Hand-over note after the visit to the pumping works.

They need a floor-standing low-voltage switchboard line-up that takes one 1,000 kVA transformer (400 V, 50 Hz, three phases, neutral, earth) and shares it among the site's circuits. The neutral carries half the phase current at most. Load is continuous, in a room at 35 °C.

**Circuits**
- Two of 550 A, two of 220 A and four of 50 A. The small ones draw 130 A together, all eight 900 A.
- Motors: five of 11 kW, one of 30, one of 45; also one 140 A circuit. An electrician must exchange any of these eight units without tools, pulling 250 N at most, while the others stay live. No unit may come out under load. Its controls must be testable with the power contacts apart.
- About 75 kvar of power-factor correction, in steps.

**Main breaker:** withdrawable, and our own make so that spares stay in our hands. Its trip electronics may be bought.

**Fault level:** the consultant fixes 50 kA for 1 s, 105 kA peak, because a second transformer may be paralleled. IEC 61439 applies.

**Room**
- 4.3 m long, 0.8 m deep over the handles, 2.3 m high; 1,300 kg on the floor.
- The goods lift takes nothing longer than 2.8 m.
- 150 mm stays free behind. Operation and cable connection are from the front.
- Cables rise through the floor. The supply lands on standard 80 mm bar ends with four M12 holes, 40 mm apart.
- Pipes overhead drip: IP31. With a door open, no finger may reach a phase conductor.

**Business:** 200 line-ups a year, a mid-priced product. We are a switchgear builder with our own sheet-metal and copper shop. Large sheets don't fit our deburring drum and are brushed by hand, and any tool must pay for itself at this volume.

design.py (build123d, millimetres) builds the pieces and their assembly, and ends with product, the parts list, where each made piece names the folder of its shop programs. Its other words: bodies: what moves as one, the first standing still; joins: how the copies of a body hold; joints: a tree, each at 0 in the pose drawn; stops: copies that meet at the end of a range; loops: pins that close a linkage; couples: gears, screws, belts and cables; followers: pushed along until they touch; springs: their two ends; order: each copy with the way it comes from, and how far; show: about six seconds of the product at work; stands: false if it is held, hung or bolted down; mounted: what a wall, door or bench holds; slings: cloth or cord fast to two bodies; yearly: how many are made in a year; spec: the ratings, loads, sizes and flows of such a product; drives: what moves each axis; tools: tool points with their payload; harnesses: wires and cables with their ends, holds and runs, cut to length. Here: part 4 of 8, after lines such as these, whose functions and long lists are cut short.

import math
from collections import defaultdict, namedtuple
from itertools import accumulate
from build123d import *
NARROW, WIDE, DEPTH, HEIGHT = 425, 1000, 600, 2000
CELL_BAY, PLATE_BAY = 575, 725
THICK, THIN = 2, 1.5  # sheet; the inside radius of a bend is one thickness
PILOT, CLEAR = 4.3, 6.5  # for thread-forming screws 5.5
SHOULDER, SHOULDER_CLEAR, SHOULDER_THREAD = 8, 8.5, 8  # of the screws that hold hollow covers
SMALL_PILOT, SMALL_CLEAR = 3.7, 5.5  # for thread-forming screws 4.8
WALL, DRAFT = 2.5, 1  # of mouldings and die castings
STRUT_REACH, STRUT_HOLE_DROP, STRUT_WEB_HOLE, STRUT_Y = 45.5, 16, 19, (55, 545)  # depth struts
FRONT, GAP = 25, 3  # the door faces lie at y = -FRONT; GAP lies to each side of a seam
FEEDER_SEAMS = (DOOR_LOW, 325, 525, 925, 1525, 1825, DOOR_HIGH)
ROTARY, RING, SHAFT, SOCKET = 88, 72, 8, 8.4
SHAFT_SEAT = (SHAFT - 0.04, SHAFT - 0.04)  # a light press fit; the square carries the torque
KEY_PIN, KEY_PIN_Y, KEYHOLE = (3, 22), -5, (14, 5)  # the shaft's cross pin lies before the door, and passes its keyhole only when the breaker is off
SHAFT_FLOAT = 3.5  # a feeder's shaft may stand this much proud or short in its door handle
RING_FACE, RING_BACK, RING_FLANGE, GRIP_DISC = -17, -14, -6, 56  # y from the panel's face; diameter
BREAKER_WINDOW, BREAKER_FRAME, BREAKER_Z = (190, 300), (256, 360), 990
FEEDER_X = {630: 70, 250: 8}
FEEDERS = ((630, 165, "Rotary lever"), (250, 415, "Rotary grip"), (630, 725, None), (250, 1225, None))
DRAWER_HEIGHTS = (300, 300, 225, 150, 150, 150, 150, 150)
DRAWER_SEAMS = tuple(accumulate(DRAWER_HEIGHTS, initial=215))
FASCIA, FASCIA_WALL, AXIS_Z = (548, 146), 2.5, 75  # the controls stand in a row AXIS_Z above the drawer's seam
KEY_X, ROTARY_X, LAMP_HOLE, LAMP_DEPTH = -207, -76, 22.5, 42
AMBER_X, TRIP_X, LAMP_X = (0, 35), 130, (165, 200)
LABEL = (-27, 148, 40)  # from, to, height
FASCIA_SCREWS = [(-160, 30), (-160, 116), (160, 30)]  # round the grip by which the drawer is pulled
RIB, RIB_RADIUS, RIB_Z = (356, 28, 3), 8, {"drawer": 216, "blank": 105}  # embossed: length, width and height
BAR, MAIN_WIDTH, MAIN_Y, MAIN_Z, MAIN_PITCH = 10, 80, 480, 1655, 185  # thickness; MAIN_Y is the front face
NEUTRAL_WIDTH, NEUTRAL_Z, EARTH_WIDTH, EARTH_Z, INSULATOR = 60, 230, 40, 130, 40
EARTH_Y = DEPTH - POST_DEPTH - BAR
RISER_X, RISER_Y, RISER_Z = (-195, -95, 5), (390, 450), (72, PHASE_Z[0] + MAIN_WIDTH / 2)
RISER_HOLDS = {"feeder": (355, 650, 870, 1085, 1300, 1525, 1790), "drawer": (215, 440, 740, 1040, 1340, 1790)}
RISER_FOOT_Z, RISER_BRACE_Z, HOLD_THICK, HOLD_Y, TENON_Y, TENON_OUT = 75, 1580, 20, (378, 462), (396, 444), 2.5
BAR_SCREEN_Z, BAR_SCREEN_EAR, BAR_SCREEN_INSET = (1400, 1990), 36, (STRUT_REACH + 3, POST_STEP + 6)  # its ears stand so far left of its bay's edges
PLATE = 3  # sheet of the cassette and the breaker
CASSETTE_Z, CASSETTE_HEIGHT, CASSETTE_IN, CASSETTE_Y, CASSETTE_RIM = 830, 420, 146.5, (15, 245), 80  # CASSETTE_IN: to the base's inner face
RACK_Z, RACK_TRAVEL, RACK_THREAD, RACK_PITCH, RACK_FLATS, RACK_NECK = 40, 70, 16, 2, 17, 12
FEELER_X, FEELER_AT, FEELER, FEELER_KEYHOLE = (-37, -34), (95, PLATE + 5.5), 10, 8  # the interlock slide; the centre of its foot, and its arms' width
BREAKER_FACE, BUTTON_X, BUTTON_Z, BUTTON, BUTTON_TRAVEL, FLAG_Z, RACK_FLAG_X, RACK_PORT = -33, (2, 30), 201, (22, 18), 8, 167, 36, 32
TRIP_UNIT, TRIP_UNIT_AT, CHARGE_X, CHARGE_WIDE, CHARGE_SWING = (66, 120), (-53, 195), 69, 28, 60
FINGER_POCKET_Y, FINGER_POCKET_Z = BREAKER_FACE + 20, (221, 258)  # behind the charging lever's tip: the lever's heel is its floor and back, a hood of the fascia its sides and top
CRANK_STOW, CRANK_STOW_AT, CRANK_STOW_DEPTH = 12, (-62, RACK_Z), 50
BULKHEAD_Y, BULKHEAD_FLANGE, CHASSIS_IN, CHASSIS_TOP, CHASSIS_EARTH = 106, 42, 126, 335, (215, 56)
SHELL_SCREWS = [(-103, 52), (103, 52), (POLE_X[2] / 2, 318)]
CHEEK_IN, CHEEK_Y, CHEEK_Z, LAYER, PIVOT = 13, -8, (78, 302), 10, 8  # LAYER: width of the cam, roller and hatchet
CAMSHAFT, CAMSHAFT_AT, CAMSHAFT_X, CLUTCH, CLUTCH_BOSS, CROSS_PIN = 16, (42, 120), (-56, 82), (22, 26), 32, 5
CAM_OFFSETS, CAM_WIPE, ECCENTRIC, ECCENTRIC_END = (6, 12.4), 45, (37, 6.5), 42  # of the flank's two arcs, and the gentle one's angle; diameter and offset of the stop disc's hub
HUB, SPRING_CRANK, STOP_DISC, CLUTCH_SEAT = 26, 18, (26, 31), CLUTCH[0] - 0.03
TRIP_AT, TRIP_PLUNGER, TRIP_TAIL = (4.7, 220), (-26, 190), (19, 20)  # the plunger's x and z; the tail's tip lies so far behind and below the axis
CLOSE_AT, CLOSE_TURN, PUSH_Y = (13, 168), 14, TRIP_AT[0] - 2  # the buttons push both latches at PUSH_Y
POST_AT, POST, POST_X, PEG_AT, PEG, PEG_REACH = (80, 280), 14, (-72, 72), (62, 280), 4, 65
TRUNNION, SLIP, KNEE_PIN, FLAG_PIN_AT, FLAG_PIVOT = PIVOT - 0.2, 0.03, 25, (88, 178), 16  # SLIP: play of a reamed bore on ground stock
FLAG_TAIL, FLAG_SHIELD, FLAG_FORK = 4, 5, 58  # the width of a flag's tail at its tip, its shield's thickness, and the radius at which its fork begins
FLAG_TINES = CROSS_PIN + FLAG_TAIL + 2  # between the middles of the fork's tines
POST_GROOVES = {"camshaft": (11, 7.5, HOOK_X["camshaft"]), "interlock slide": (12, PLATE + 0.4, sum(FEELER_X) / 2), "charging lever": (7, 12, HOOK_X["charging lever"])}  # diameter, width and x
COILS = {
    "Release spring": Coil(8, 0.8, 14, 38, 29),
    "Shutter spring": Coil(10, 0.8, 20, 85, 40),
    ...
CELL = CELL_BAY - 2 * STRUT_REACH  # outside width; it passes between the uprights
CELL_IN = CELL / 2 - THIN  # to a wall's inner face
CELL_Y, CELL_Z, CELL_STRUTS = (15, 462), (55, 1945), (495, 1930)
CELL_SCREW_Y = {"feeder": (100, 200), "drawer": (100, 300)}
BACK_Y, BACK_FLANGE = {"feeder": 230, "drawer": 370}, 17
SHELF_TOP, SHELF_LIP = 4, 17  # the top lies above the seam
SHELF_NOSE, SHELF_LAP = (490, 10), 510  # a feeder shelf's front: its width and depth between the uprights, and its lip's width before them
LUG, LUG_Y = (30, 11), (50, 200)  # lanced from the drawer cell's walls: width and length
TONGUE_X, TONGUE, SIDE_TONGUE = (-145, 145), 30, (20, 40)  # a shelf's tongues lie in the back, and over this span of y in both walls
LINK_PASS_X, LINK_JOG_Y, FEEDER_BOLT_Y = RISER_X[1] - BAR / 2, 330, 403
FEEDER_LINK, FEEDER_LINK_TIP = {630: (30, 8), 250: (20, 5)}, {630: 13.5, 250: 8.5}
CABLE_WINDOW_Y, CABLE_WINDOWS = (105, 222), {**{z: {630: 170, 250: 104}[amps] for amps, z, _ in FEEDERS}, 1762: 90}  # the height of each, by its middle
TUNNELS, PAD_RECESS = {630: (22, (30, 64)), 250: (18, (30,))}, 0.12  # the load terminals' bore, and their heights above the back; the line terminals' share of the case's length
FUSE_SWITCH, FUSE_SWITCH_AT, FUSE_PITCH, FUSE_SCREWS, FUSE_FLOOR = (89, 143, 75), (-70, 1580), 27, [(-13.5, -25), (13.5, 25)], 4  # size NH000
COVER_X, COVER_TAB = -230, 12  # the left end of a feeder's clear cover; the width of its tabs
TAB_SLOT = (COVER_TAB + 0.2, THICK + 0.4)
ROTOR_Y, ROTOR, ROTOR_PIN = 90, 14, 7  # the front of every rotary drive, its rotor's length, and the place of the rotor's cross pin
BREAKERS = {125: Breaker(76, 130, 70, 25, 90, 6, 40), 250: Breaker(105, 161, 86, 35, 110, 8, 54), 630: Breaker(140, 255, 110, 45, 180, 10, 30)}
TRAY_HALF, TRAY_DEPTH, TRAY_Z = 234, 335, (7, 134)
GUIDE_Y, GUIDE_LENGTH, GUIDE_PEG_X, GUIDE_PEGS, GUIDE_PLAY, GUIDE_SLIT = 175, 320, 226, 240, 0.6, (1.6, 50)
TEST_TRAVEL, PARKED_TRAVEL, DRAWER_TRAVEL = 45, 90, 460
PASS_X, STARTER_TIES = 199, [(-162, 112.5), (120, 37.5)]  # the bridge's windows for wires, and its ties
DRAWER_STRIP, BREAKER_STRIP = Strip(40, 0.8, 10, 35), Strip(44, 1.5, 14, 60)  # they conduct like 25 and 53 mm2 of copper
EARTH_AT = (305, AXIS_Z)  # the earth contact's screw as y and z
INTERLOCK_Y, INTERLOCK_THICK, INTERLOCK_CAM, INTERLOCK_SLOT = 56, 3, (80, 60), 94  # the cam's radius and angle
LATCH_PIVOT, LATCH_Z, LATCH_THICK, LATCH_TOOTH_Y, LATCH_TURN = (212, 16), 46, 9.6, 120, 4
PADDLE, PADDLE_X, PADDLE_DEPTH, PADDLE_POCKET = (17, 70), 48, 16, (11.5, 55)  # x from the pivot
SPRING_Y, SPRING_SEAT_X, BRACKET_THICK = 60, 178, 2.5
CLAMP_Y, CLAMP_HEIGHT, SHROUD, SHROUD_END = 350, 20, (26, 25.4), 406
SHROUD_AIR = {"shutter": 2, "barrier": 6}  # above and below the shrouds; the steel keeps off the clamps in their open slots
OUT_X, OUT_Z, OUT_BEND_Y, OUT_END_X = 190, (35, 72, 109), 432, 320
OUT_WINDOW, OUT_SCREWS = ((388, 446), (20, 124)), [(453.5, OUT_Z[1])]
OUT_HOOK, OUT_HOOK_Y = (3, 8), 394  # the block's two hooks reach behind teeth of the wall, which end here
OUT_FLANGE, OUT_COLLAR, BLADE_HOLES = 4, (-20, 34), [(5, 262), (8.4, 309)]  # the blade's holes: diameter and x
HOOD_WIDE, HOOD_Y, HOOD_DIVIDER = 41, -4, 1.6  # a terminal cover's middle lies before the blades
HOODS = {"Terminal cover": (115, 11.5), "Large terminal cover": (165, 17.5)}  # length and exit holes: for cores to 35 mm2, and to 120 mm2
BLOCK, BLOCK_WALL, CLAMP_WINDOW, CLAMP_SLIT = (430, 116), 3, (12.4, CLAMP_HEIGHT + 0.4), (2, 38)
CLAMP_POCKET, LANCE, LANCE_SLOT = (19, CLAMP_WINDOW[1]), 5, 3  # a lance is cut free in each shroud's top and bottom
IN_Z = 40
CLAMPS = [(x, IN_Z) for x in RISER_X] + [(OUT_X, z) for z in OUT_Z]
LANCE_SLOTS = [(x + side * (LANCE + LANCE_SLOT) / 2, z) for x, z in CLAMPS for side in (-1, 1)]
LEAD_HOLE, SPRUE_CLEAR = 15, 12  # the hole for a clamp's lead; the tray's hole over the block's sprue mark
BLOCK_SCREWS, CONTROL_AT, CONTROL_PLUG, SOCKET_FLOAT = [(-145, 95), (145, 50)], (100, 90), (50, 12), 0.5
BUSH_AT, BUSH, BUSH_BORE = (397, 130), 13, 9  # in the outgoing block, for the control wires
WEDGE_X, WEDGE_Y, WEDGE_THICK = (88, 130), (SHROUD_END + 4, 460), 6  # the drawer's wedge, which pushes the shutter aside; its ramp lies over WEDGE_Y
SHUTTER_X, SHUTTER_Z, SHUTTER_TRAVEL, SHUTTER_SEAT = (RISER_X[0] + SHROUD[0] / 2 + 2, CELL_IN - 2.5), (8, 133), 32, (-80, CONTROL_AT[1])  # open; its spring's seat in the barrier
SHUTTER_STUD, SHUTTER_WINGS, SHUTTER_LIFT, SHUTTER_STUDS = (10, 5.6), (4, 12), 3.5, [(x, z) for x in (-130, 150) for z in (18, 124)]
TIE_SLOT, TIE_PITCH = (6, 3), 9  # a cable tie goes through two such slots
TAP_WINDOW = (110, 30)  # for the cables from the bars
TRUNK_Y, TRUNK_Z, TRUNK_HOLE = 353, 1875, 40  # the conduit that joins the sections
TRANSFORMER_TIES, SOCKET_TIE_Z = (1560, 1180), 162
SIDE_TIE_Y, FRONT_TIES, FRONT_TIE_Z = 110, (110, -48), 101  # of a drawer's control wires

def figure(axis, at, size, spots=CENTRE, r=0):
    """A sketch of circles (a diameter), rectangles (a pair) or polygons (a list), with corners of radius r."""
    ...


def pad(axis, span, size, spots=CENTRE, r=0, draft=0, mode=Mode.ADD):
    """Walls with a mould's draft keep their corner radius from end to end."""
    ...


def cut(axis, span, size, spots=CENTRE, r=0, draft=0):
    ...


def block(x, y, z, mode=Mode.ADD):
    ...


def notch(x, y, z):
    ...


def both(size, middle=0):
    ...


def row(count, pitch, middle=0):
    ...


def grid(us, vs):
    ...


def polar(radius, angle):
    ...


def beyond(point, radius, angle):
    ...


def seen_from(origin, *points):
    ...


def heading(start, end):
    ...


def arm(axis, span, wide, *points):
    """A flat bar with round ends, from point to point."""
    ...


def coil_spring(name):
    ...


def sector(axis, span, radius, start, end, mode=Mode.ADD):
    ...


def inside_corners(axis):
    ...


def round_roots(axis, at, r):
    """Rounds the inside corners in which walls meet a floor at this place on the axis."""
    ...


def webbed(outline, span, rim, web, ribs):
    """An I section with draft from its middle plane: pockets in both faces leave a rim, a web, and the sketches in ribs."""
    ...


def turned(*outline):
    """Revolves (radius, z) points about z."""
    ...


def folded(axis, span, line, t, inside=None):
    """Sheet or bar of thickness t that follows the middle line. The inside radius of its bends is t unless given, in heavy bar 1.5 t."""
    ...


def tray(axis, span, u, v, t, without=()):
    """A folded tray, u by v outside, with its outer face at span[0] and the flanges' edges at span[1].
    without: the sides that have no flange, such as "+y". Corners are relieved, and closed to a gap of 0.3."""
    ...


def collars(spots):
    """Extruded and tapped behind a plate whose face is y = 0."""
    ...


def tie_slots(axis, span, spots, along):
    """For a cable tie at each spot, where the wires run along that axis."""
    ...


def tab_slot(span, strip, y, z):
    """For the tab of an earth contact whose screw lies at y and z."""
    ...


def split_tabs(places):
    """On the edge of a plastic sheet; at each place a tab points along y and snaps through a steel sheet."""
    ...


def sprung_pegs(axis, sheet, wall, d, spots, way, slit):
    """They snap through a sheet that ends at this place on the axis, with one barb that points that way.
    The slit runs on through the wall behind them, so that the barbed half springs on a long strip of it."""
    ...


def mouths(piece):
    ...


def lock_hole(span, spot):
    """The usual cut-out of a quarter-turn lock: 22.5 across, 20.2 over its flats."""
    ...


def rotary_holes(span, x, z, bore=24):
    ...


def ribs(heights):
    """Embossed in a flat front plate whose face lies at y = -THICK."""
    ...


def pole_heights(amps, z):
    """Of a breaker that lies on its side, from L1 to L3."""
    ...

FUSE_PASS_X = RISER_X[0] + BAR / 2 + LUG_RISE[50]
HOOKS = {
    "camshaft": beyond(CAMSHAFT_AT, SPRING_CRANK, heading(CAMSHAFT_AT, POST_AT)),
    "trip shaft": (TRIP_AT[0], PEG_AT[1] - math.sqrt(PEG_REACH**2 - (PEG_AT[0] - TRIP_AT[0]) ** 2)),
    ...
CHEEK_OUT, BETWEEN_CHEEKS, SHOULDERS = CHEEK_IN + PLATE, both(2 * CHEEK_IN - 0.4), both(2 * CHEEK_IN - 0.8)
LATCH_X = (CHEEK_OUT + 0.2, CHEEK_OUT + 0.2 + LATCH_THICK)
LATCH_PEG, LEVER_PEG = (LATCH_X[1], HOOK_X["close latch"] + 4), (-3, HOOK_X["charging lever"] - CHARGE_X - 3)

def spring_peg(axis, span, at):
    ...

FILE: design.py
def make_interlock_slide():
    """Runs on the clutch boss and in a groove of the spring post. While the cassette's ramp lifts its foot, its nose holds the trip shaft turned,
    so that the breaker opens and can't be closed; its flag shows this beside the crank."""
    (y, z), knee, shoulder, nose = FEELER_AT, RACK_Z + RACK_PORT / 2 + WALL + 6, CAMSHAFT_AT[0] + 18, TRIP_AT[1] - TRIP_TAIL[1] - FEELER / 2 - 0.3
    (boss, post), flag = ([(u, v - drop) for drop in row(3, FEELER_KEYHOLE)] for u, v in (CAMSHAFT_AT, POST_AT)), BREAKER_FACE + WALL + PLATE
    groove = POST_GROOVES["interlock slide"][0] + 0.3
    with BuildPart() as part:
        folded("z", both(12, knee), [(sum(FEELER_X) / 2, y), (sum(FEELER_X) / 2, flag), (RACK_FLAG_X + 8, flag)], PLATE)
        block(both(16, RACK_FLAG_X), both(PLATE, flag), (RACK_Z - 10, knee))
        arm("x", FEELER_X, FEELER, (y, z), (y, knee + 6))
        arm("x", FEELER_X, 2 * FEELER, (y - 2 * FEELER, knee + 6), boss[2], boss[0], (shoulder, nose), post[2])
        arm("x", FEELER_X, FEELER, (shoulder, nose), (TRIP_AT[0] + TRIP_TAIL[0] - 1, nose))
        arm("x", FEELER_X, CLUTCH_BOSS + 16, boss[0], boss[2])
        arm("x", FEELER_X, POST + 9, post[0], post[2])
        for wide, spot in ((CLUTCH_BOSS + 0.3, boss[1]), (groove, post[1])):
            cut("x", FEELER_X, (wide, wide + 2 * FEELER_KEYHOLE), [spot], r=wide / 2)
        cut("x", FEELER_X, POST + 0.4, post[:1])  # keyhole; the fascia keeps the slide from sinking so far
    return part.part


def past_flag_pin(aside):
    """The end of a tail from the close latch's pivot, whose middle line passes this far above the flag pin's axis."""
    reach = math.dist(CLOSE_AT, FLAG_PIN_AT)
    return polar(reach + 2, heading(CLOSE_AT, FLAG_PIN_AT) + math.degrees(math.asin(aside / reach)))


def make_close_latch():
    """Its hook rests on the stop disc; the on button pushes its upper arm. While the contacts are shut, the flag pin stands under its tail and bars it."""
    (y, z), peg, push = seen_from(CLOSE_AT, CAMSHAFT_AT, HOOKS["close latch"], (PUSH_Y + 4, BUTTON_Z - 1))
    tip, back = y - STOP_DISC[0], y - STOP_DISC[1] - 5
    with BuildPart() as part:
        pad("x", LATCH_X, 16)
        arm("x", LATCH_X, 8, push, (0, 0), (back, z / 2), (back, z - 4))
        arm("x", LATCH_X, 8, past_flag_pin((CROSS_PIN + 8) / 2 + 0.6), (0, 0), peg)
        pad("x", LATCH_X, [(back, z), (back, z - 8), (tip - 4, z - 8), (tip, z - 3), (tip, z)])
        fillet(inside_corners(Axis.X), 0.8)
        spring_peg("x", LATCH_PEG, peg)
        cut("x", LATCH_X, 6.2)
    return part.part


def make_spring_post():
    """Spaces the cheeks, guides the interlock slide, and anchors the closing spring and the lever's; its axis is z."""
    with BuildPart() as part:
        pad("z", POST_X, POST)
        chamfer(part.edges().filter_by(GeomType.CIRCLE), 1)
        pad("z", both(2 * CHEEK_IN), POST + 2)
        for d, wide, x in POST_GROOVES.values():
            cut("z", both(wide, x), 2 * POST)
            pad("z", both(wide, x), d)
    return part.part


def make_closing_spring():
    return coil_spring("Closing spring")


def make_latch_spring():
    return coil_spring("Latch spring")


def make_lever_spring():
    return coil_spring("Lever spring")


def signal_flag(web, shield, tail):
    """Turns on the close latch's axis; web and shield are spans of x."""
    radius, heel = CLOSE_AT[0] - BREAKER_FACE - WALL - 1.5, polar(5.5, heading((0, 0), tail) - 90)
    with BuildPart() as part:
        sector("x", shield, radius, 171, 209)
        cut("x", shield, 2 * (radius - FLAG_SHIELD))
        sector("x", web, radius, 171, 209)
        arm("x", web, FLAG_TAIL, (0, 0), tail, heel)
        pad("x", web, [(0, 0), heel, tail])
        pad("x", web, 16)
        cut("x", web, 6.3)
    return part.part


def make_position_flag():
    """Its fork straddles the pin of the crossbar's arms, which drives it both ways."""
    web, tail = [-x for x in LATCH_X], past_flag_pin(-FLAG_TINES / 2)
    flag, way = signal_flag(web, (web[1], BUTTON_X[0] + 12), tail), heading((0, 0), tail)
    root = polar(FLAG_FORK, way)
    with BuildPart() as part:
        add(flag)
        arm("x", web, FLAG_TAIL, root, *(beyond(point, FLAG_TINES, way + 90) for point in (root, tail)))
        notch((web[1], TRIP_UNIT_AT[0] + TRIP_UNIT[0] / 2 - 1), (-FLAG_FORK, -12), both(FLAG_FORK))  # clear of the trip unit
    return part.part


def make_spring_flag():
    """The shield's weight keeps its tail on the stop disc's eccentric, so that it shows when the closing spring is charged."""
    web, centre = (LATCH_X[1] + 0.3, CHEEK_OUT + FLAG_PIVOT - 0.2), beyond(CAMSHAFT_AT, ECCENTRIC[1], 0)
    reach = math.dist(CLOSE_AT, centre)
    return signal_flag(web, both(24, BUTTON_X[1]), polar(reach + 2, heading(CLOSE_AT, centre) - math.degrees(math.asin((ECCENTRIC[0] + FLAG_TAIL) / 2 / reach))))


def make_charging_lever(bored=True):
    """Its axis is z, and its side view lies in x and y. Skirt and heel close the fascia's slot; the tail meets the bulkhead."""
    face, tail, span = CAMSHAFT_AT[0] - BREAKER_FACE - 0.5, BULKHEAD_Y - CAMSHAFT_AT[0] - 4, both(CHARGE_WIDE)
    heel = seen_from(CAMSHAFT_AT, (BREAKER_FACE + WALL, FINGER_POCKET_Z[0]), (FINGER_POCKET_Y, FINGER_POCKET_Z[0]), (FINGER_POCKET_Y, FINGER_POCKET_Z[1] - 1))
    with BuildPart() as part:
        sector("z", span, face, 180, 216)
        cut("z", span, 2 * (face - 4))
        block((-face, 4 - face), (0, 120), span)
        fillet(part.edges().filter_by(Axis.X).group_by(Axis.Y)[-1], 4)
        folded("z", span, heel, PLATE)
        fillet(inside_corners(Axis.Z), 1)
        pad("z", both(6), [(2 - face, -10), (0, -12), (0, 12), (26 - face, 18), (8 - face, 100), (2 - face, 100)])
        arm("z", both(6), 8, (0, 0), (tail, 35))
        pad("z", span, CLUTCH[0] + 12)
        fillet(inside_corners(Plane.XY), 1)
        spring_peg("z", LEVER_PEG, *seen_from(CAMSHAFT_AT, HOOKS["charging lever"]))
        if bored:
            cut("z", span, CLUTCH_SEAT)
    return part.part


# ---------------------------------------------------------------- the air breaker's face

BUTTON_EAR_Y = (CHEEK_Y - BUTTON_TRAVEL - 2, CHEEK_Y - BUTTON_TRAVEL)

def make_breaker_fascia():
    """A deep shell over the mechanism; it slides through the cover's frame when the breaker is racked out."""
    face, inner, z = BREAKER_FACE, BREAKER_FACE + WALL, BREAKER_Z - CASSETTE_Z
    size, buttons, port = tuple(side - 2 for side in BREAKER_WINDOW), grid(BUTTON_X, [BUTTON_Z]), [(0, RACK_Z)]
    cos, sin = polar(1, CHARGE_SWING)
    slot = CAMSHAFT_AT[1] - (CAMSHAFT_AT[0] - face - 0.5 - (CAMSHAFT_AT[0] - inner) * cos) / sin, FINGER_POCKET_Z[1]  # its lower edge stops the lever
    hood, opening = (inner, FINGER_POCKET_Y + WALL), ((CHARGE_WIDE + 0.8, slot[1] - slot[0]), [(CHARGE_X, sum(slot) / 2)])
    with BuildPart() as part:
        pad("y", (BULKHEAD_Y, face), size, [(0, z)], r=4, draft=0.5)
        fillet(part.edges().group_by(Axis.Y)[0], 1.5)
        pad("y", (BULKHEAD_Y, BULKHEAD_Y - PLATE), (22, 22), SHELL_SCREWS, r=2, draft=DRAFT)
        cut("y", (BULKHEAD_Y, BULKHEAD_Y - PLATE), CLEAR, SHELL_SCREWS)
        cut("y", (BULKHEAD_Y, inner), tuple(side - 2 * (WALL - 0.5) for side in size), [(0, z)], r=4, draft=DRAFT)
        fillet(part.edges().filter_by_position(Axis.Y, *both(0.1, inner)), 1)
        pad("y", (inner, BUTTON_EAR_Y[0]), tuple(side + 3.6 for side in BUTTON), buttons, r=4.5, draft=0.5)
        cut("y", (face, BUTTON_EAR_Y[0]), tuple(side + 0.3 for side in BUTTON), buttons, r=3, draft=-0.5)
        pad("y", (inner, face + 27 + WALL), RACK_PORT + 2 * WALL, port, draft=DRAFT)
        cut("y", (face, face + 27), RACK_PORT, port, draft=DRAFT)
        cut("y", (face, 0), RACK_FLATS + 3, port)
        cut("y", (face, inner), tuple(side - 3.8 for side in TRIP_UNIT), [TRIP_UNIT_AT])
        pad("y", hood, (CHARGE_WIDE + 2 * WALL, FINGER_POCKET_Z[1] - FINGER_POCKET_Z[0] + 2 * THICK), [(CHARGE_X, sum(FINGER_POCKET_Z) / 2)], draft=0.5)
        cut("y", hood, *opening, draft=-0.5)
        cut("y", (face, inner), *opening)
        cut("y", (face, inner), (22, 11), grid(BUTTON_X, [FLAG_Z]), r=2)
        cut("y", (face, inner), (12, 5), [(RACK_FLAG_X, RACK_Z)], r=1)
        cut("y", (FEELER_AT[0] - FEELER, BULKHEAD_Y), (PLATE + 1, 12), [(sum(FEELER_X) / 2, z - size[1] / 2)], draft=-DRAFT)  # guides the interlock slide's foot
        pad("y", (inner, face + CRANK_STOW_DEPTH + THICK), CRANK_STOW + 2 * THICK, [CRANK_STOW_AT], draft=DRAFT)
        cut("y", (face, face + CRANK_STOW_DEPTH), CRANK_STOW, [CRANK_STOW_AT], draft=DRAFT)  # stows the crank
        for field, spot in (((34, 12), (26, 240)), ((16, 22), (RACK_FLAG_X, RACK_Z)), ((size[0] - 12, 1.5), (0, 70))):
            cut("y", (face, face + 0.6), field, [spot], r=0.5)
    return part.part


def make_breaker_button():
    """Its ears stop between the fascia and the cheeks' edges; one of its two pegs pushes a latch."""
    (wide, high), ear, face = BUTTON, BUTTON_EAR_Y[::-1], BREAKER_FACE - 1
    with BuildPart() as part:
        pad("y", (ear[0], face), BUTTON, r=3, draft=0.5)
        fillet(part.edges().group_by(Axis.Y)[0], 1)
        pad("y", ear, (7, 6), [(side * (wide / 2 + 2), side * 4) for side in (1, -1)], draft=DRAFT)
        cut("y", (ear[0], face + WALL), (wide - 2 * WALL, high - 2 * WALL), r=1.2, draft=0.5)
        fillet(part.edges().filter_by_position(Axis.Y, *both(0.1, face + WALL)), 1)
        pad("y", (ear[0], PUSH_Y), (WALL - 0.2, 8), grid(both(wide - WALL), [-2]), draft=0.5)
    return part.part


def make_trip_unit():
    """Its flange lies on the fascia's face, y = 0."""
    wide, high = (side - 4 for side in TRIP_UNIT)
    with BuildPart() as part:
        pad("y", (-1, 0), TRIP_UNIT, r=2)
        pad("y", (0, 30), (wide, high))
        pad("y", (WALL, WALL + 4), (30, high + 1.4), draft=10)  # its sprung catches
        cut("y", (-1, 0), (48, 26), [(0, 36)], r=2)
        pad("y", (-2.5, -1), 11, grid(both(28), row(3, 22, -20)))
        cut("y", (14, 30), 5.1, seen_from(TRIP_UNIT_AT, TRIP_PLUNGER))
        mouths("Trip unit")
    return part.part


def make_trip_plunger():
    with BuildPart() as part:
        pad("y", (BREAKER_FACE + 14, PUSH_Y - 0.3), 5)
    return part.part


def make_rating_plate():
    with BuildPart() as part:
        pad("y", (-1, 0), (172, 40), r=2)
    return part.part


def make_circuit_tag():
    with BuildPart() as part:
        pad("y", (-1, 0), (72, 16), r=2)
    return part.part


def make_breaker_frame():
    with BuildPart() as part:
        pad("y", (0, -10), BREAKER_FRAME, r=5, draft=10)
        cut("y", (0, -7.5), (BREAKER_FRAME[0] - 6, BREAKER_FRAME[1] - 6), r=3, draft=10)
        pad("y", (-7.5, 0), (BREAKER_WINDOW[0] + 5, BREAKER_WINDOW[1] + 5), r=3, draft=1)
        pad("y", (0, THICK + 4), (BREAKER_WINDOW[0] + 5.6, BREAKER_WINDOW[1] + 5.6), r=3)
        pad("y", (THICK, THICK + 4), (BREAKER_WINDOW[0] + 7.4, 30), grid([0], row(3, 120)), draft=12)  # its sprung catches
        cut("y", (-10, 0), (BREAKER_WINDOW[0] + 0.4, BREAKER_WINDOW[1] + 0.4), r=6, draft=1)
        cut("y", (0, THICK + 4), (BREAKER_WINDOW[0] + 1, BREAKER_WINDOW[1] + 1), r=1)
    return part.part


# ---------------------------------------------------------------- cells

SHELVES = {"feeder": FEEDER_SEAMS[1:-1], "drawer": DRAWER_SEAMS}


def cell_screws(kind):
    return grid(CELL_SCREW_Y[kind], [z - STRUT_HOLE_DROP for z in CELL_STRUTS])


def lug_roots():
    """Just above each drawer's tray, which the lugs keep from tipping."""
    return grid(LUG_Y, [seam + TRAY_Z[1] + 1 + THIN / 2 for seam in DRAWER_SEAMS[:-1]])


def bar_room_wall(sheet, foot, origin_y=0):
    """Carries a cell's wall or a plate's flange on to the rear, under the bar screen. Neutral and earth pass its notches."""
    front, rear = CELL_Y[1] - origin_y, DEPTH - 3 * THICK - origin_y
    block(sheet, (front, rear), (foot, BAR_SCREEN_Z[0] - 2 * THICK))
    for y, z, wide, air in ((MAIN_Y, NEUTRAL_Z, NEUTRAL_WIDTH, 10), (EARTH_Y, EARTH_Z, EARTH_WIDTH, 4)):
        if z > foot:
            notch(sheet, (y - air - origin_y, rear), both(wide + 2 * air, z))


def cell_wall(kind, side):
    """The inner face is x = 0; side is 1 for the right wall, toward the cable way."""
    sheet, seams = (0, side * THIN), DRAWER_SEAMS[:-1]
    holds = [RISER_FOOT_Z, *RISER_HOLDS[kind]] + [RISER_BRACE_Z] * (kind == "drawer" and side < 0)
    with BuildPart() as part:
        block(sheet, CELL_Y, CELL_Z)
        if side > 0:
            bar_room_wall(sheet, CELL_Z[0])
        cut("x", sheet, SHOULDER_CLEAR if side > 0 else CLEAR, cell_screws(kind))
        cut("x", sheet, (TENON_Y[1] - TENON_Y[0] + 0.2, HOLD_THICK + 0.2), grid([sum(TENON_Y) / 2], holds))
        cut("x", sheet, (SIDE_TONGUE[1] - SIDE_TONGUE[0] + 0.4, 2), grid([sum(SIDE_TONGUE) / 2], [z + SHELF_TOP - THIN + 1 for z in SHELVES[kind]]))
        cut("x", sheet, TRUNK_HOLE, [(TRUNK_Y, TRUNK_Z)])
        if kind == "feeder" and side > 0:
            for z, high in CABLE_WINDOWS.items():
                cut("x", sheet, (CABLE_WINDOW_Y[1] - CABLE_WINDOW_Y[0], high), [(sum(CABLE_WINDOW_Y) / 2, z)], r=12)
        if kind == "drawer":
            cut("x", sheet, LUG, [(y, z + LUG[1] / 2) for y, z in lug_roots()])
            pad("x", (side * THIN / 2, side * (THIN / 2 - LUG[1])), (LUG[0], THIN), lug_roots())
            for y, z in lug_roots():
                pad("y", both(LUG[0], y), THIN, [(side * THIN / 2, z)])
        if kind == "drawer" and side > 0:
            for seam in seams:
                notch(sheet, OUT_WINDOW[0], [seam + z for z in OUT_WINDOW[1]])
                for z in both(OUT_Z[1] - OUT_Z[0], seam + OUT_Z[1]):
                    block(sheet, (OUT_WINDOW[0][0], OUT_HOOK_Y), both(OUT_HOOK[1] + 3, z))
                notch(sheet, both(BUSH + 7, BUSH_AT[0] + 1), both(BUSH + 4, seam + BUSH_AT[1]))
            tie_slots("x", sheet, [(TRUNK_Y, seam + SOCKET_TIE_Z) for seam in seams], "z")
            cut("x", sheet, SMALL_PILOT, [(y, seam + z) for seam in seams for y, z in OUT_SCREWS])
            cut("x", sheet, (15, 12), grid([LATCH_TOOTH_Y + 1 - out for out in (0, TEST_TRAVEL, PARKED_TRAVEL)], [seam + LATCH_Z + 5 for seam in seams]))
    return part.part


def make_feeder_left_wall():
    return cell_wall("feeder", -1)


def make_feeder_right_wall():
    return cell_wall("feeder", 1)


def make_drawer_left_wall():
    return cell_wall("drawer", -1)


def make_drawer_right_wall():
    return cell_wall("drawer", 1)


def cell_back(kind):
    """Its front face is y = 0. The shelves' tongues lie in its slots."""
    t = THICK
    folded("z", CELL_Z, [(t / 2 - CELL_IN, BACK_FLANGE), (t / 2 - CELL_IN, t / 2), (CELL_IN - t / 2, t / 2), (CELL_IN - t / 2, BACK_FLANGE)], t)
    cut("y", (0, t), (TONGUE + 0.4, 2), grid(TONGUE_X, [z + SHELF_TOP - THIN + 1 for z in SHELVES[kind]]))


def breaker_screws(amps, x, z, upright=False):
    """Two, on a diagonal."""
    b = BREAKERS[amps]
    u, v = (b.pitch / 2, b.holes / 2) if upright else (b.holes / 2, b.pitch / 2)
    return [(x - u, z + v), (x + u, z - v)]


def cover_end(amps):
    """A feeder's clear cover reaches just over the breaker's line terminals."""
    return round(FEEDER_X[amps] - (0.5 - PAD_RECESS) * BREAKERS[amps].high + 1)


def cover_tabs(amps, z=0):
    return grid((COVER_X + 70, cover_end(amps) - 25), both(2 * BREAKERS[amps].pitch + FEEDER_LINK[amps][0] + 40, z))


def link_cover(amps):
    """Keeps fingers from a feeder's links. Its split tabs snap into the plate, whose face is y = 0."""
    face, half = -BREAKERS[amps].deep - 0.5 - THICK / 2, cover_tabs(amps)[1][1]
    with BuildPart() as part:
        folded("x", (COVER_X, cover_end(amps)), [(0, -half), (face, -half), (face, half), (0, half)], THICK)
        split_tabs([Pos(x, 0, z) for x, z in cover_tabs(amps)])
    return part.part


def make_link_cover_250():
    return link_cover(250)


def make_link_cover_630():
    return link_cover(630)


def fuse_screws():
    """The fuse switch lies on its side."""
    return [(FUSE_SWITCH_AT[0] + v, FUSE_SWITCH_AT[1] - u) for u, v in FUSE_SCREWS]


def make_feeder_plate():
    face = (0, THICK)
    with BuildPart() as part:
        cell_back("feeder")
        for amps, z, _ in FEEDERS:
            collars(breaker_screws(amps, FEEDER_X[amps], z))
            wide, t = FEEDER_LINK[amps]
            high, low = pole_heights(amps, z)[:2], pole_heights(amps, z)[1:]
            cut("y", face, (t + 30, wide + 30), [(RISER_X[0] - BAR / 2 - t / 2, high[0])], r=6)
            cut("y", face, (t + 30, wide + 30 + BREAKERS[amps].pitch), [(LINK_PASS_X - t / 2, sum(low) / 2)], r=6)
            cut("y", face, (RISER_X[2] - RISER_X[1] + 30, wide + 30), [(sum(RISER_X[1:]) / 2 - BAR / 2, low[1])], r=6)
            notch((RISER_X[0] - 5, LINK_PASS_X - 5), face, both(3, sum(high) / 2))  # no closed steel ring round one phase
            cut("y", face, TAB_SLOT, cover_tabs(amps, z))
        cut("y", face, PILOT, fuse_screws())
        cut("y", face, (TAP_WINDOW[1], 2 * FUSE_PITCH + TAP_WINDOW[1]), [(FUSE_PASS_X, FUSE_SWITCH_AT[1])], r=6)
    return part.part


def contact_windows(sheet, seams, air, over=0):
    """For the shrouds of a drawer on each seam; over: so much wider to the left."""
    wide, high = SHROUD[0] + 4 + over, SHROUD[1] + 2 * air
    cut("y", sheet, (wide, high), grid([x - over / 2 for x in RISER_X], [seam + IN_Z for seam in seams]), r=2)
    cut("y", sheet, (wide, high + OUT_Z[2] - OUT_Z[0]), grid([OUT_X - over / 2], [seam + OUT_Z[1] for seam in seams]), r=2)


def spring_window(sheet, seat, way, tongue, seams):
    """For a shutter's spring; it runs that way from the seat, whose tongue stands in the coil."""
    coil, heights = COILS["Drawer shutter spring"], [seam + SHUTTER_SEAT[1] for seam in seams]
    long = coil.fitted + SHUTTER_TRAVEL + 2
    cut("y", sheet, (long, coil.outer + 1), grid([seat + way * long / 2], heights))
    pad("y", sheet, (tongue, 4), grid([seat + way * tongue / 2], heights))


def make_drawer_barrier():
    face, seams, slot = (0, THICK), DRAWER_SEAMS[:-1], SHUTTER_STUD[1] + 0.4

    def each(spots, aside=0, up=0):
        return [(x + aside, seam + z + up) for x, z in spots for seam in seams]

    with BuildPart() as part:
        cell_back("drawer")
        contact_windows(face, seams, SHROUD_AIR["barrier"])
        spring_window(face, SHUTTER_SEAT[0], -1, 8, seams)
        cut("y", face, (WEDGE_X[1] - WEDGE_X[0] + 5, WEDGE_THICK + 3), each([(sum(WEDGE_X) / 2, IN_Z)]), r=2)
        cut("y", face, (SHUTTER_STUD[0] + SHUTTER_TRAVEL + 2, slot), each(SHUTTER_STUDS, 1 - SHUTTER_TRAVEL / 2), r=slot / 2)
        cut("y", face, (SHUTTER_STUD[0] + 0.6, 10), each(SHUTTER_STUDS, up=5))  # keyholes
        cut("y", face, tuple(size + 6 + 2 * SOCKET_FLOAT for size in CONTROL_PLUG), each([CONTROL_AT]))
    return part.part


def shelf(kind, front=0):
    """Its top is z = 0. Its tongues place it, and its side flanges are spot welded to both walls."""
    tray("z", (0, -SHELF_LIP), both(2 * CELL_IN), (front, BACK_Y[kind]), THIN, without=["+y"])
    pad("z", (-THIN, 0), (TONGUE, 5), grid(TONGUE_X, [BACK_Y[kind] + 2.5]))
    for side in (1, -1):
        notch((side * (CELL_IN - 2 * THIN - 2), side * CELL), (front, SIDE_TONGUE[1] + 3), (0, -SHELF_LIP))
    block(both(CELL), SIDE_TONGUE, (-THIN, 0))


def make_feeder_shelf():
    """Its lip laps the uprights' faces, and shuts the seam between two doors."""
    t, (wide, deep) = THIN / 2, SHELF_NOSE
    with BuildPart() as part:
        shelf("feeder", -THIN)
        folded("x", both(wide), [(deep, -t), (-t, -t), (-t, -SHELF_LIP)], THIN)
        block(both(SHELF_LAP), (-THIN, 0), (-2 * THIN, -SHELF_LIP))
    return part.part


def interlock_slots(span, play, travels):
    cut("z", span, (INTERLOCK_SLOT, INTERLOCK_THICK + play), [(ROTARY_X, INTERLOCK_Y + INTERLOCK_THICK / 2 - out) for out in travels])


def make_drawer_shelf():
    with BuildPart() as part:
        shelf("drawer")
        cut("z", (-THIN, 0), 6, grid(both(2 * GUIDE_PEG_X), both(GUIDE_PEGS, GUIDE_Y)))
        interlock_slots((-THIN, 0), 3, (0, TEST_TRAVEL))
    return part.part


def make_guide_rail():
    """Its split pegs snap into the shelf; the origin lies between them."""
    side, lift, half = TRAY_HALF + GUIDE_PLAY - GUIDE_PEG_X, TRAY_Z[0] - SHELF_TOP, GUIDE_LENGTH / 2
    pegs = grid([0], both(GUIDE_PEGS))
    with BuildPart() as part:
        block((-8, side + 3), both(GUIDE_LENGTH), (0, lift))
        pad("z", (lift, lift + 10), [(side + 1.5, -half), (side + 3, -half), (side + 3, half), (side + 1.5, half), (side, half - 12), (side, 12 - half)], draft=DRAFT)
        round_roots(Axis.Z, lift, WALL / 2)
        sprung_pegs("z", -THIN, lift, 6, pegs, (-1, 0), GUIDE_SLIT)
    return part.part


def make_shutter():
    """Drawn open. When the drawer's wedge leaves it, its spring slides it over the risers and the outgoing blades.
    Its winged studs run in the barrier, whose face is y = 0; the control socket keeps it from being lifted to their keyholes."""
    sheet, head, coil = (-3.2, -0.2), (THICK + 0.2, THICK + 2.4), COILS["Drawer shutter spring"]
    wide, high = (size + 14.4 + 2 * SOCKET_FLOAT for size in CONTROL_PLUG)
    with BuildPart() as part:
        block(SHUTTER_X, sheet, SHUTTER_Z)
        contact_windows(sheet, [0], SHROUD_AIR["shutter"], over=2)
        spring_window(sheet, SHUTTER_SEAT[0] - coil.fitted, 1, coil.fitted - 10, [0])
        notch((WEDGE_X[0] - 4, WEDGE_X[1]), sheet, both(WEDGE_THICK + 3, IN_Z))
        cut("y", sheet, (wide + SHUTTER_TRAVEL + 2, high), [(CONTROL_AT[0] + SHUTTER_TRAVEL / 2 - 1, CONTROL_AT[1])], r=2)
        cut("y", sheet, SHUTTER_WINGS, SHUTTER_STUDS)
        pad("y", (sheet[0], head[1]), SHUTTER_STUD, SHUTTER_STUDS, r=SHUTTER_STUD[1] / 2)
        pad("y", head, SHUTTER_WINGS, SHUTTER_STUDS)
        cut("y", (sheet[0], head[0]), (6, 2), SHUTTER_STUDS, r=0.8, draft=DRAFT)
    return part.part


def make_drawer_shutter_spring():
    return coil_spring("Drawer shutter spring")


def make_outgoing_blade():
    """The drawer's clamp grips one leg; the other takes an M8 lug in the cable way. The origin is the gripped end."""
    y, end = OUT_BEND_Y - RISER_Y[0], OUT_END_X - OUT_X
    with BuildPart() as part:
        folded("z", both(CLAMP_HEIGHT), [(0, 0), (0, y), (end, y)], BAR)
        for d, x in BLADE_HOLES:
            cut("y", both(BAR, y), d, [(x - OUT_X, 0)])
    return part.part


def out_hooks(aside):
    return grid([OUT_HOOK_Y - OUT_BEND_Y + aside], both(OUT_Z[1] - OUT_Z[0]))


def make_outgoing_block():
    """Moulded round three blades and through their holes, and hooked and screwed over the right wall's window. The origin lies on the middle blade."""
    y0, z0 = OUT_BEND_Y, OUT_Z[1]
    blades, bush, (key, key_x) = grid([0], [z - z0 for z in OUT_Z]), [(BUSH_AT[0] - y0, BUSH_AT[1] - z0)], BLADE_HOLES[0]
    y, z = (OUT_WINDOW[0][0] - 4, CELL_Y[1] - OUT_HOOK[0]), (OUT_WINDOW[1][0] - 5, BUSH_AT[1] + BUSH / 2 + 3)
    lip = -THIN - 0.2, -THIN - 0.2 - WALL
    with BuildPart() as part:
        pad("x", (0, OUT_FLANGE), (y[1] - y[0], z[1] - z[0]), [(sum(y) / 2 - y0, sum(z) / 2 - z0)], r=4, draft=DRAFT)
        for span in zip((0, OUT_FLANGE), OUT_COLLAR):
            pad("x", span, (BAR + 8, CLAMP_HEIGHT + 8), blades, r=3, draft=DRAFT)
            round_roots(Axis.X, span[0], 1)
            pad("x", (span[0], span[1] / 3), BUSH, bush, draft=0.5)
        cut("x", OUT_COLLAR, (BAR, CLAMP_HEIGHT), blades)
        pad("y", both(BAR), key, [(key_x - CELL / 2, at) for _, at in blades])
        for end in OUT_COLLAR:
            cut("x", (0, end), BUSH_BORE, bush, draft=-0.5)
        cut("x", (0, OUT_FLANGE), SMALL_CLEAR, [(u - y0, v - z0) for u, v in OUT_SCREWS], draft=-DRAFT)
        pad("x", (0, lip[1]), OUT_HOOK, out_hooks(OUT_HOOK[0] / 2 + 0.2), draft=0.5)
        pad("x", lip, (OUT_HOOK[0] + 1, OUT_HOOK[1] - 1), out_hooks(0.7 - OUT_HOOK[0] / 2))
        cut("x", (0, OUT_FLANGE), OUT_HOOK, out_hooks(0.2 - OUT_HOOK[0] / 2), draft=-0.5)
        cut("x", (0, OUT_FLANGE), (TAB_SLOT[0], THICK), grid([HOOD_Y], both(OUT_Z[1] - OUT_Z[0])), draft=-DRAFT)
    return part.part


def terminal_cover(long, exit_hole):
    """A chamber for each blade with its lug; the cores leave through holes too small for a finger, or too far from the blade. Its split tabs snap into the outgoing block, whose face is x = 0."""
    wide, pitch, half = HOOD_WIDE, OUT_Z[1] - OUT_Z[0], COVER_TAB / 2
    chamber, chambers, dividers = (wide - 2 * THICK, pitch - HOOD_DIVIDER), grid([HOOD_Y], row(3, pitch)), both(HOOD_DIVIDER)
    barb = [(0, half), (-OUT_FLANGE, half), (-OUT_FLANGE - 0.5, half + 0.7), (-OUT_FLANGE - 5, half - 1)]
    with BuildPart() as part:
        pad("x", (0, long), (wide, 2 * pitch + chamber[1] + 2 * THICK), chambers[1:2], r=4, draft=0.5)
        fillet(part.edges().group_by(Axis.X)[-1], 3)
        cut("x", (0, long - WALL), chamber, chambers, r=2, draft=0.5)
        round_roots(Axis.X, long - WALL, THICK / 2)
        cut("x", (long - WALL, long), exit_hole, chambers, draft=DRAFT)
        with Locations(*[(0, HOOD_Y, z) for z in both(pitch)]):
            pad("z", dividers, barb + [(x, -y) for x, y in barb[::-1]])
            cut("x", (barb[-1][0], 8), (6, 6), draft=DRAFT)
            cut("x", (0, 8), (2, 6), grid(both(COVER_TAB + 4), [0]), draft=DRAFT)
    return part.part


def make_terminal_cover():
    return terminal_cover(*HOODS["Terminal cover"])


def make_large_terminal_cover():
    return terminal_cover(*HOODS["Large terminal cover"])


def make_control_socket():
    """Snaps into the barrier and floats there; its funnel finds the plug. Its long contacts stay made in the test position."""
    wide, high = CONTROL_PLUG
    with BuildPart() as part:
        pad("y", (-2, 0), (wide + 14, high + 14))
        pad("y", (0, 68), (wide + 6, high + 6))
        pad("y", (THICK, THICK + 5), (30, high + 7.6 + 2 * SOCKET_FLOAT), draft=20)
        cut("y", (-2, 62), (wide + 0.6, high + 0.6))
        cut("y", (-2, 0), (wide + 4.6, high + 4.6), draft=45)
        mouths("Control socket")
    return part.part


# ---------------------------------------------------------------- drawers


def front_openings(span):
    """For the fascia's devices, the release and the cable ties"""
    cut("y", span, (450, 44), [(1, AXIS_Z)], r=2)
    cut("y", span, (46, 24), [(203, LATCH_Z + 10)], r=2)
    cut("y", span, SMALL_CLEAR, FASCIA_SCREWS)
    cut("y", span, TIE_SLOT, grid(FRONT_TIES, [FRONT_TIE_Z + TIE_PITCH / 2]))


def make_drawer_tray():
    """The origin lies on the drawer's seam, at the frame's front"""
    left, right, rear = (-TRAY_HALF, THIN - TRAY_HALF), (TRAY_HALF - THIN, TRAY_HALF), (TRAY_DEPTH - THIN, TRAY_DEPTH)
    with BuildPart() as part:
        tray("z", TRAY_Z, both(2 * TRAY_HALF), (0, TRAY_DEPTH), THIN)
        front_openings((0, THIN))
        notch(left, (0, 9), (AXIS_Z - 11, TRAY_Z[1]))  # the lock's cam
        cut("x", right, (18, 12), [(LATCH_TOOTH_Y + 2, LATCH_Z + 5)])
        interlock_slots((TRAY_Z[0], TRAY_Z[0] + THIN), 0.8, [0])
        cut("y", rear, (RISER_X[2] - RISER_X[0] + 36, 36), [(RISER_X[1], IN_Z)], r=6)
        cut("y", rear, (36, OUT_Z[2] - OUT_Z[0] + 30), [(OUT_X, OUT_Z[1])], r=6)
        cut("y", rear, (CONTROL_PLUG[0] + 14, CONTROL_PLUG[1] + 14), [CONTROL_AT], r=4)
        cut("y", rear, SMALL_PILOT, BLOCK_SCREWS)
        cut("y", rear, SPRUE_CLEAR, [(0, AXIS_Z)])
        cut("x", left, SMALL_PILOT, [EARTH_AT])
        tab_slot(left, DRAWER_STRIP, *EARTH_AT)
        tie_slots("x", right, [(SIDE_TIE_Y, CONTROL_AT[1])], "y")
    return part.part


def drawer_front(high):
    with BuildPart() as part:
        pad("y", (-THICK, 0), (CELL_BAY - 2 * GAP, high - 2), [(0, high / 2)], r=2)
        front_openings((-THICK, 0))
        ribs([RIB_Z["drawer"]] if high == max(DRAWER_HEIGHTS) else [])
    return part.part


def make_drawer_front_150():
    return drawer_front(150)


def make_drawer_front_225():
    return drawer_front(225)


def make_drawer_front_300():
    return drawer_front(300)


def fascia_shape(inset):
    """The fascia's outside, or with an inset its hollow."""
    (wide, high), deep = FASCIA, FRONT - THICK
    edge, slope = high / 2 - inset, 1 - inset / deep
    with BuildPart() as part:
        pad("x", both(wide), [(deep, -edge), (deep, edge), (inset, edge - 10 * slope), (inset, 4 * slope - edge)])
        pad("y", (deep, 0), (wide - 2 * inset, 2 * high), draft=DRAFT, mode=Mode.INTERSECT)
        fillet([e for e in part.edges() if e.center().Y < deep - 1], 3.5 - inset)
    return part.part


def paddle_opening():
    """Through the fascia's right end."""
    with BuildPart() as part:
        pad("y", (0, FRONT), (FASCIA[0], PADDLE[1] + 3), [(250 + FASCIA[0] / 2, LATCH_Z + PADDLE[1] / 2 - AXIS_Z)], r=2, draft=-3)
    return part.part


def fascia(lamps):
    """The raised control panel; the origin is the middle of its face."""
    deep, wall = FRONT - THICK, FASCIA_WALL
    bosses = [(x, z - AXIS_Z) for x, z in FASCIA_SCREWS]
    label = (LABEL[1] - LABEL[0], LABEL[2]), [((LABEL[0] + LABEL[1]) / 2, 0)]
    outside, inside, opening = fascia_shape(0), fascia_shape(wall), paddle_opening()
    with BuildPart() as part:
        add(outside)
        add(inside, mode=Mode.SUBTRACT)
        cut("y", (0, 0.6), *label, r=3)  # a groove frames the label field
        pad("y", (0, 0.6), tuple(size - 3 for size in label[0]), label[1], r=1.5)
        pad("y", (wall, wall + 7), (FASCIA[0] - 2 * wall + 1, 1.5), grid([0], {z for _, z in bosses}), draft=0.5)
        pad("y", (deep, wall), 9.6, bosses, draft=-0.5)
        cut("y", (deep, wall), SMALL_PILOT + 0.1, bosses, draft=0.5)
        cut("y", (0, wall), LAMP_HOLE, grid(lamps, [0]))
        lock_hole((0, wall), (KEY_X, 0))
        rotary_holes((0, wall), ROTARY_X, 0)
        add(opening, mode=Mode.SUBTRACT)
    return part.part


def make_starter_fascia():
    return fascia(AMBER_X + LAMP_X)


def make_button_fascia():
    return fascia(LAMP_X)


def make_feeder_fascia():
    return fascia((TRIP_X, *LAMP_X))


def bridge(amps):
    """Carries the devices across the tray, to whose sides it is spot welded. Its face is y = 0"""
    half, t, face = TRAY_HALF - THIN - THICK / 2, THICK / 2, (0, THICK)
    large = amps == 125
    with BuildPart() as part:
        folded("z", (TRAY_Z[0] + 2 * THIN, TRAY_Z[1]), [(-half, 22), (-half, t), (half, t), (half, 22)], THICK)
        cut("y", face, (50, 104), grid([-PASS_X] if large else both(2 * PASS_X), [OUT_Z[1]]), r=6)  # for the wires
        if large:
            cut("y", face, (16, 24), [(PASS_X + 17, CONTROL_AT[1])], r=6)
        if amps:
            collars(breaker_screws(amps, ROTARY_X, AXIS_Z))
        else:
            tie_slots("y", face, STARTER_TIES, "x")
    return part.part


def make_starter_bridge():
    return bridge(None)


def make_large_starter_bridge():
    return bridge(125)


def make_feeder_bridge():
    return bridge(250)


def make_release_lever():
    """Pressing its paddle draws the tooth out of the cell's wall, until the heel meets the front plate. The pivot is z."""
    (px, py), middle = LATCH_PIVOT, LATCH_THICK / 2
    tooth, inside, face = LATCH_TOOTH_Y - py, TRAY_HALF - THIN - px, -py - FRONT - 4
    cos, sin = polar(1, LATCH_TURN)
    heel = (-THICK - py - 54 * sin) / cos
    paddle = (PADDLE[0], PADDLE_DEPTH), [(PADDLE_X, face + PADDLE_DEPTH / 2)]
    outline = [(-5, -36), (54, -36), (54, heel), (46, heel), (46, -28), (5, -28), (5, tooth - 22), (inside, tooth - 14), (inside, tooth - 6), (inside + 12.5, tooth - 6), (inside + 12.5, tooth + 6), (-5, tooth + 6)]
    ribs = [figure("z", 0, (12, 12)), figure("z", 0, (12, 2), grid([0], (SPRING_Y - py, tooth - 26))), figure("z", 0, (30, 40), [(PADDLE_X + 7, -28)])]
    with BuildPart() as part:
        webbed(figure("z", 0, outline), (0, LATCH_THICK), WALL, 3, ribs)
        for floor in both(3, middle):
            round_roots(Axis.Z, floor, 0.8)
        for end, top in zip((0, LATCH_THICK), (0, PADDLE[1])):
            pad("z", (middle, end), 13, draft=DRAFT)
            pad("z", (middle, top), *paddle, r=2, draft=0.5)
        cut("z", (0, LATCH_THICK - WALL), (PADDLE_POCKET[0], PADDLE_DEPTH - 2 * WALL), paddle[1], r=1, draft=DRAFT)
        cut("z", (0, LATCH_THICK - WALL), (3, 9), [(50, -28.5)], r=1, draft=DRAFT)
        cut("y", (face + PADDLE_DEPTH, face + 3), PADDLE_POCKET, [(PADDLE_X, (PADDLE[1] + LATCH_THICK) / 2)], r=1.5, draft=DRAFT)
        round_roots(Axis.Y, face + 3, WALL / 2)
        pad("x", (-4.5, -9), 6.2, [(SPRING_Y - py, middle)], draft=8)
        cut("z", (0, LATCH_THICK), 6.2)
    return part.part


def make_release_bracket():
    """Spot welded to the tray's side. It carries the release's pivot, the origin; the spring sits on its tongue"""
    (px, py), t = LATCH_PIVOT, BRACKET_THICK
    seat, side, y = SPRING_SEAT_X - px, TRAY_HALF - THIN - t / 2 - px, SPRING_Y - py
    with BuildPart() as part:
        folded("y", (-10, y - 2.5 * t), [(seat, -t / 2), (side, -t / 2), (side, -20)], t)
        folded("x", (seat - 12, seat), [(-10, -t / 2), (y, -t / 2), (y, 14)], t)
        block((seat, seat + 6), both(t, y), both(5, 5))
        cut("z", (-t, 0), 5)  # M5
    return part.part


def make_release_spring():
    return coil_spring("Release spring")


def shoulder_screw(long):
    with BuildPart() as part:
        turned((0, -9.5), (2.5, -9.5), (2.5, 0), (3, 0), (3, long), (5, long), (5, long + 4.5), (0, long + 4.5))
        cut("z", (long + 2, long + 4.5), hexagon(3))
    return part.part


def make_release_pivot():
    return shoulder_screw(10)


def make_flag_pivot():
    return shoulder_screw(FLAG_PIVOT)


SHAFT_Y = (-FRONT - 13.8, ROTOR_Y - 2)
FEEDER_SHAFT_Y = (RING_BACK - FRONT + SHAFT_FLOAT, SHAFT_Y[1])
SHAFT_PINS = [y - FEEDER_SHAFT_Y[0] for y in (KEY_PIN_Y - FRONT, ROTOR_Y - ROTOR_PIN)]


def make_switch_shaft():
    """Square bar from a rotary grip to its breaker"""
    with BuildPart() as part:
        pad("y", (0, SHAFT_Y[1] - SHAFT_Y[0]), (SHAFT, SHAFT))
    return part.part


def make_feeder_shaft():
    """Pinned in its breaker's rotor; its front end floats in the door's handle"""
    with BuildPart() as part:
        pad("y", (0, FEEDER_SHAFT_Y[1] - FEEDER_SHAFT_Y[0]), (SHAFT, SHAFT))
        cut("z", both(SHAFT), KEY_PIN[0], grid([0], SHAFT_PINS))
    return part.part

def make_interlock_cam(seat=SHAFT_SEAT):
    """Stands in the shelf's slot until the handle is within 3 degrees of off. It never leaves the tray's slot, which keeps it in its place on the shaft"""
    sheet, (radius, angle) = (0, INTERLOCK_THICK), INTERLOCK_CAM
    with BuildPart() as part:
        sector("y", sheet, radius, -90 - angle, -85)
        pad("y", sheet, 26)
        fillet(inside_corners(Axis.Y), 3)
        cut("y", sheet, seat)
    return part.part


def lance_slots(inner):
    """The inner or the outer share of the slots beside the lances; the two meet on a slope."""
    floor, low, high = CLAMP_Y - TRAY_DEPTH, CLAMP_POCKET[1] / 2 + 0.2, SHROUD[1] / 2
    with BuildPart() as wedges:
        pad("y", (0, floor), (CLAMP_WINDOW[0] + 2 * WALL, 2 * high), CLAMPS, draft=math.degrees(math.atan2(high - low, floor)))
    with BuildPart() as part:
        if inner:
            pad("y", (0, floor), (LANCE_SLOT, 30), LANCE_SLOTS, draft=DRAFT)
        else:
            pad("y", (floor + THIN + 4.5, BLOCK_WALL), (LANCE_SLOT, 30), LANCE_SLOTS, draft=DRAFT)
        add(wedges.part, mode=Mode.INTERSECT if inner else Mode.SUBTRACT)
    return part.part
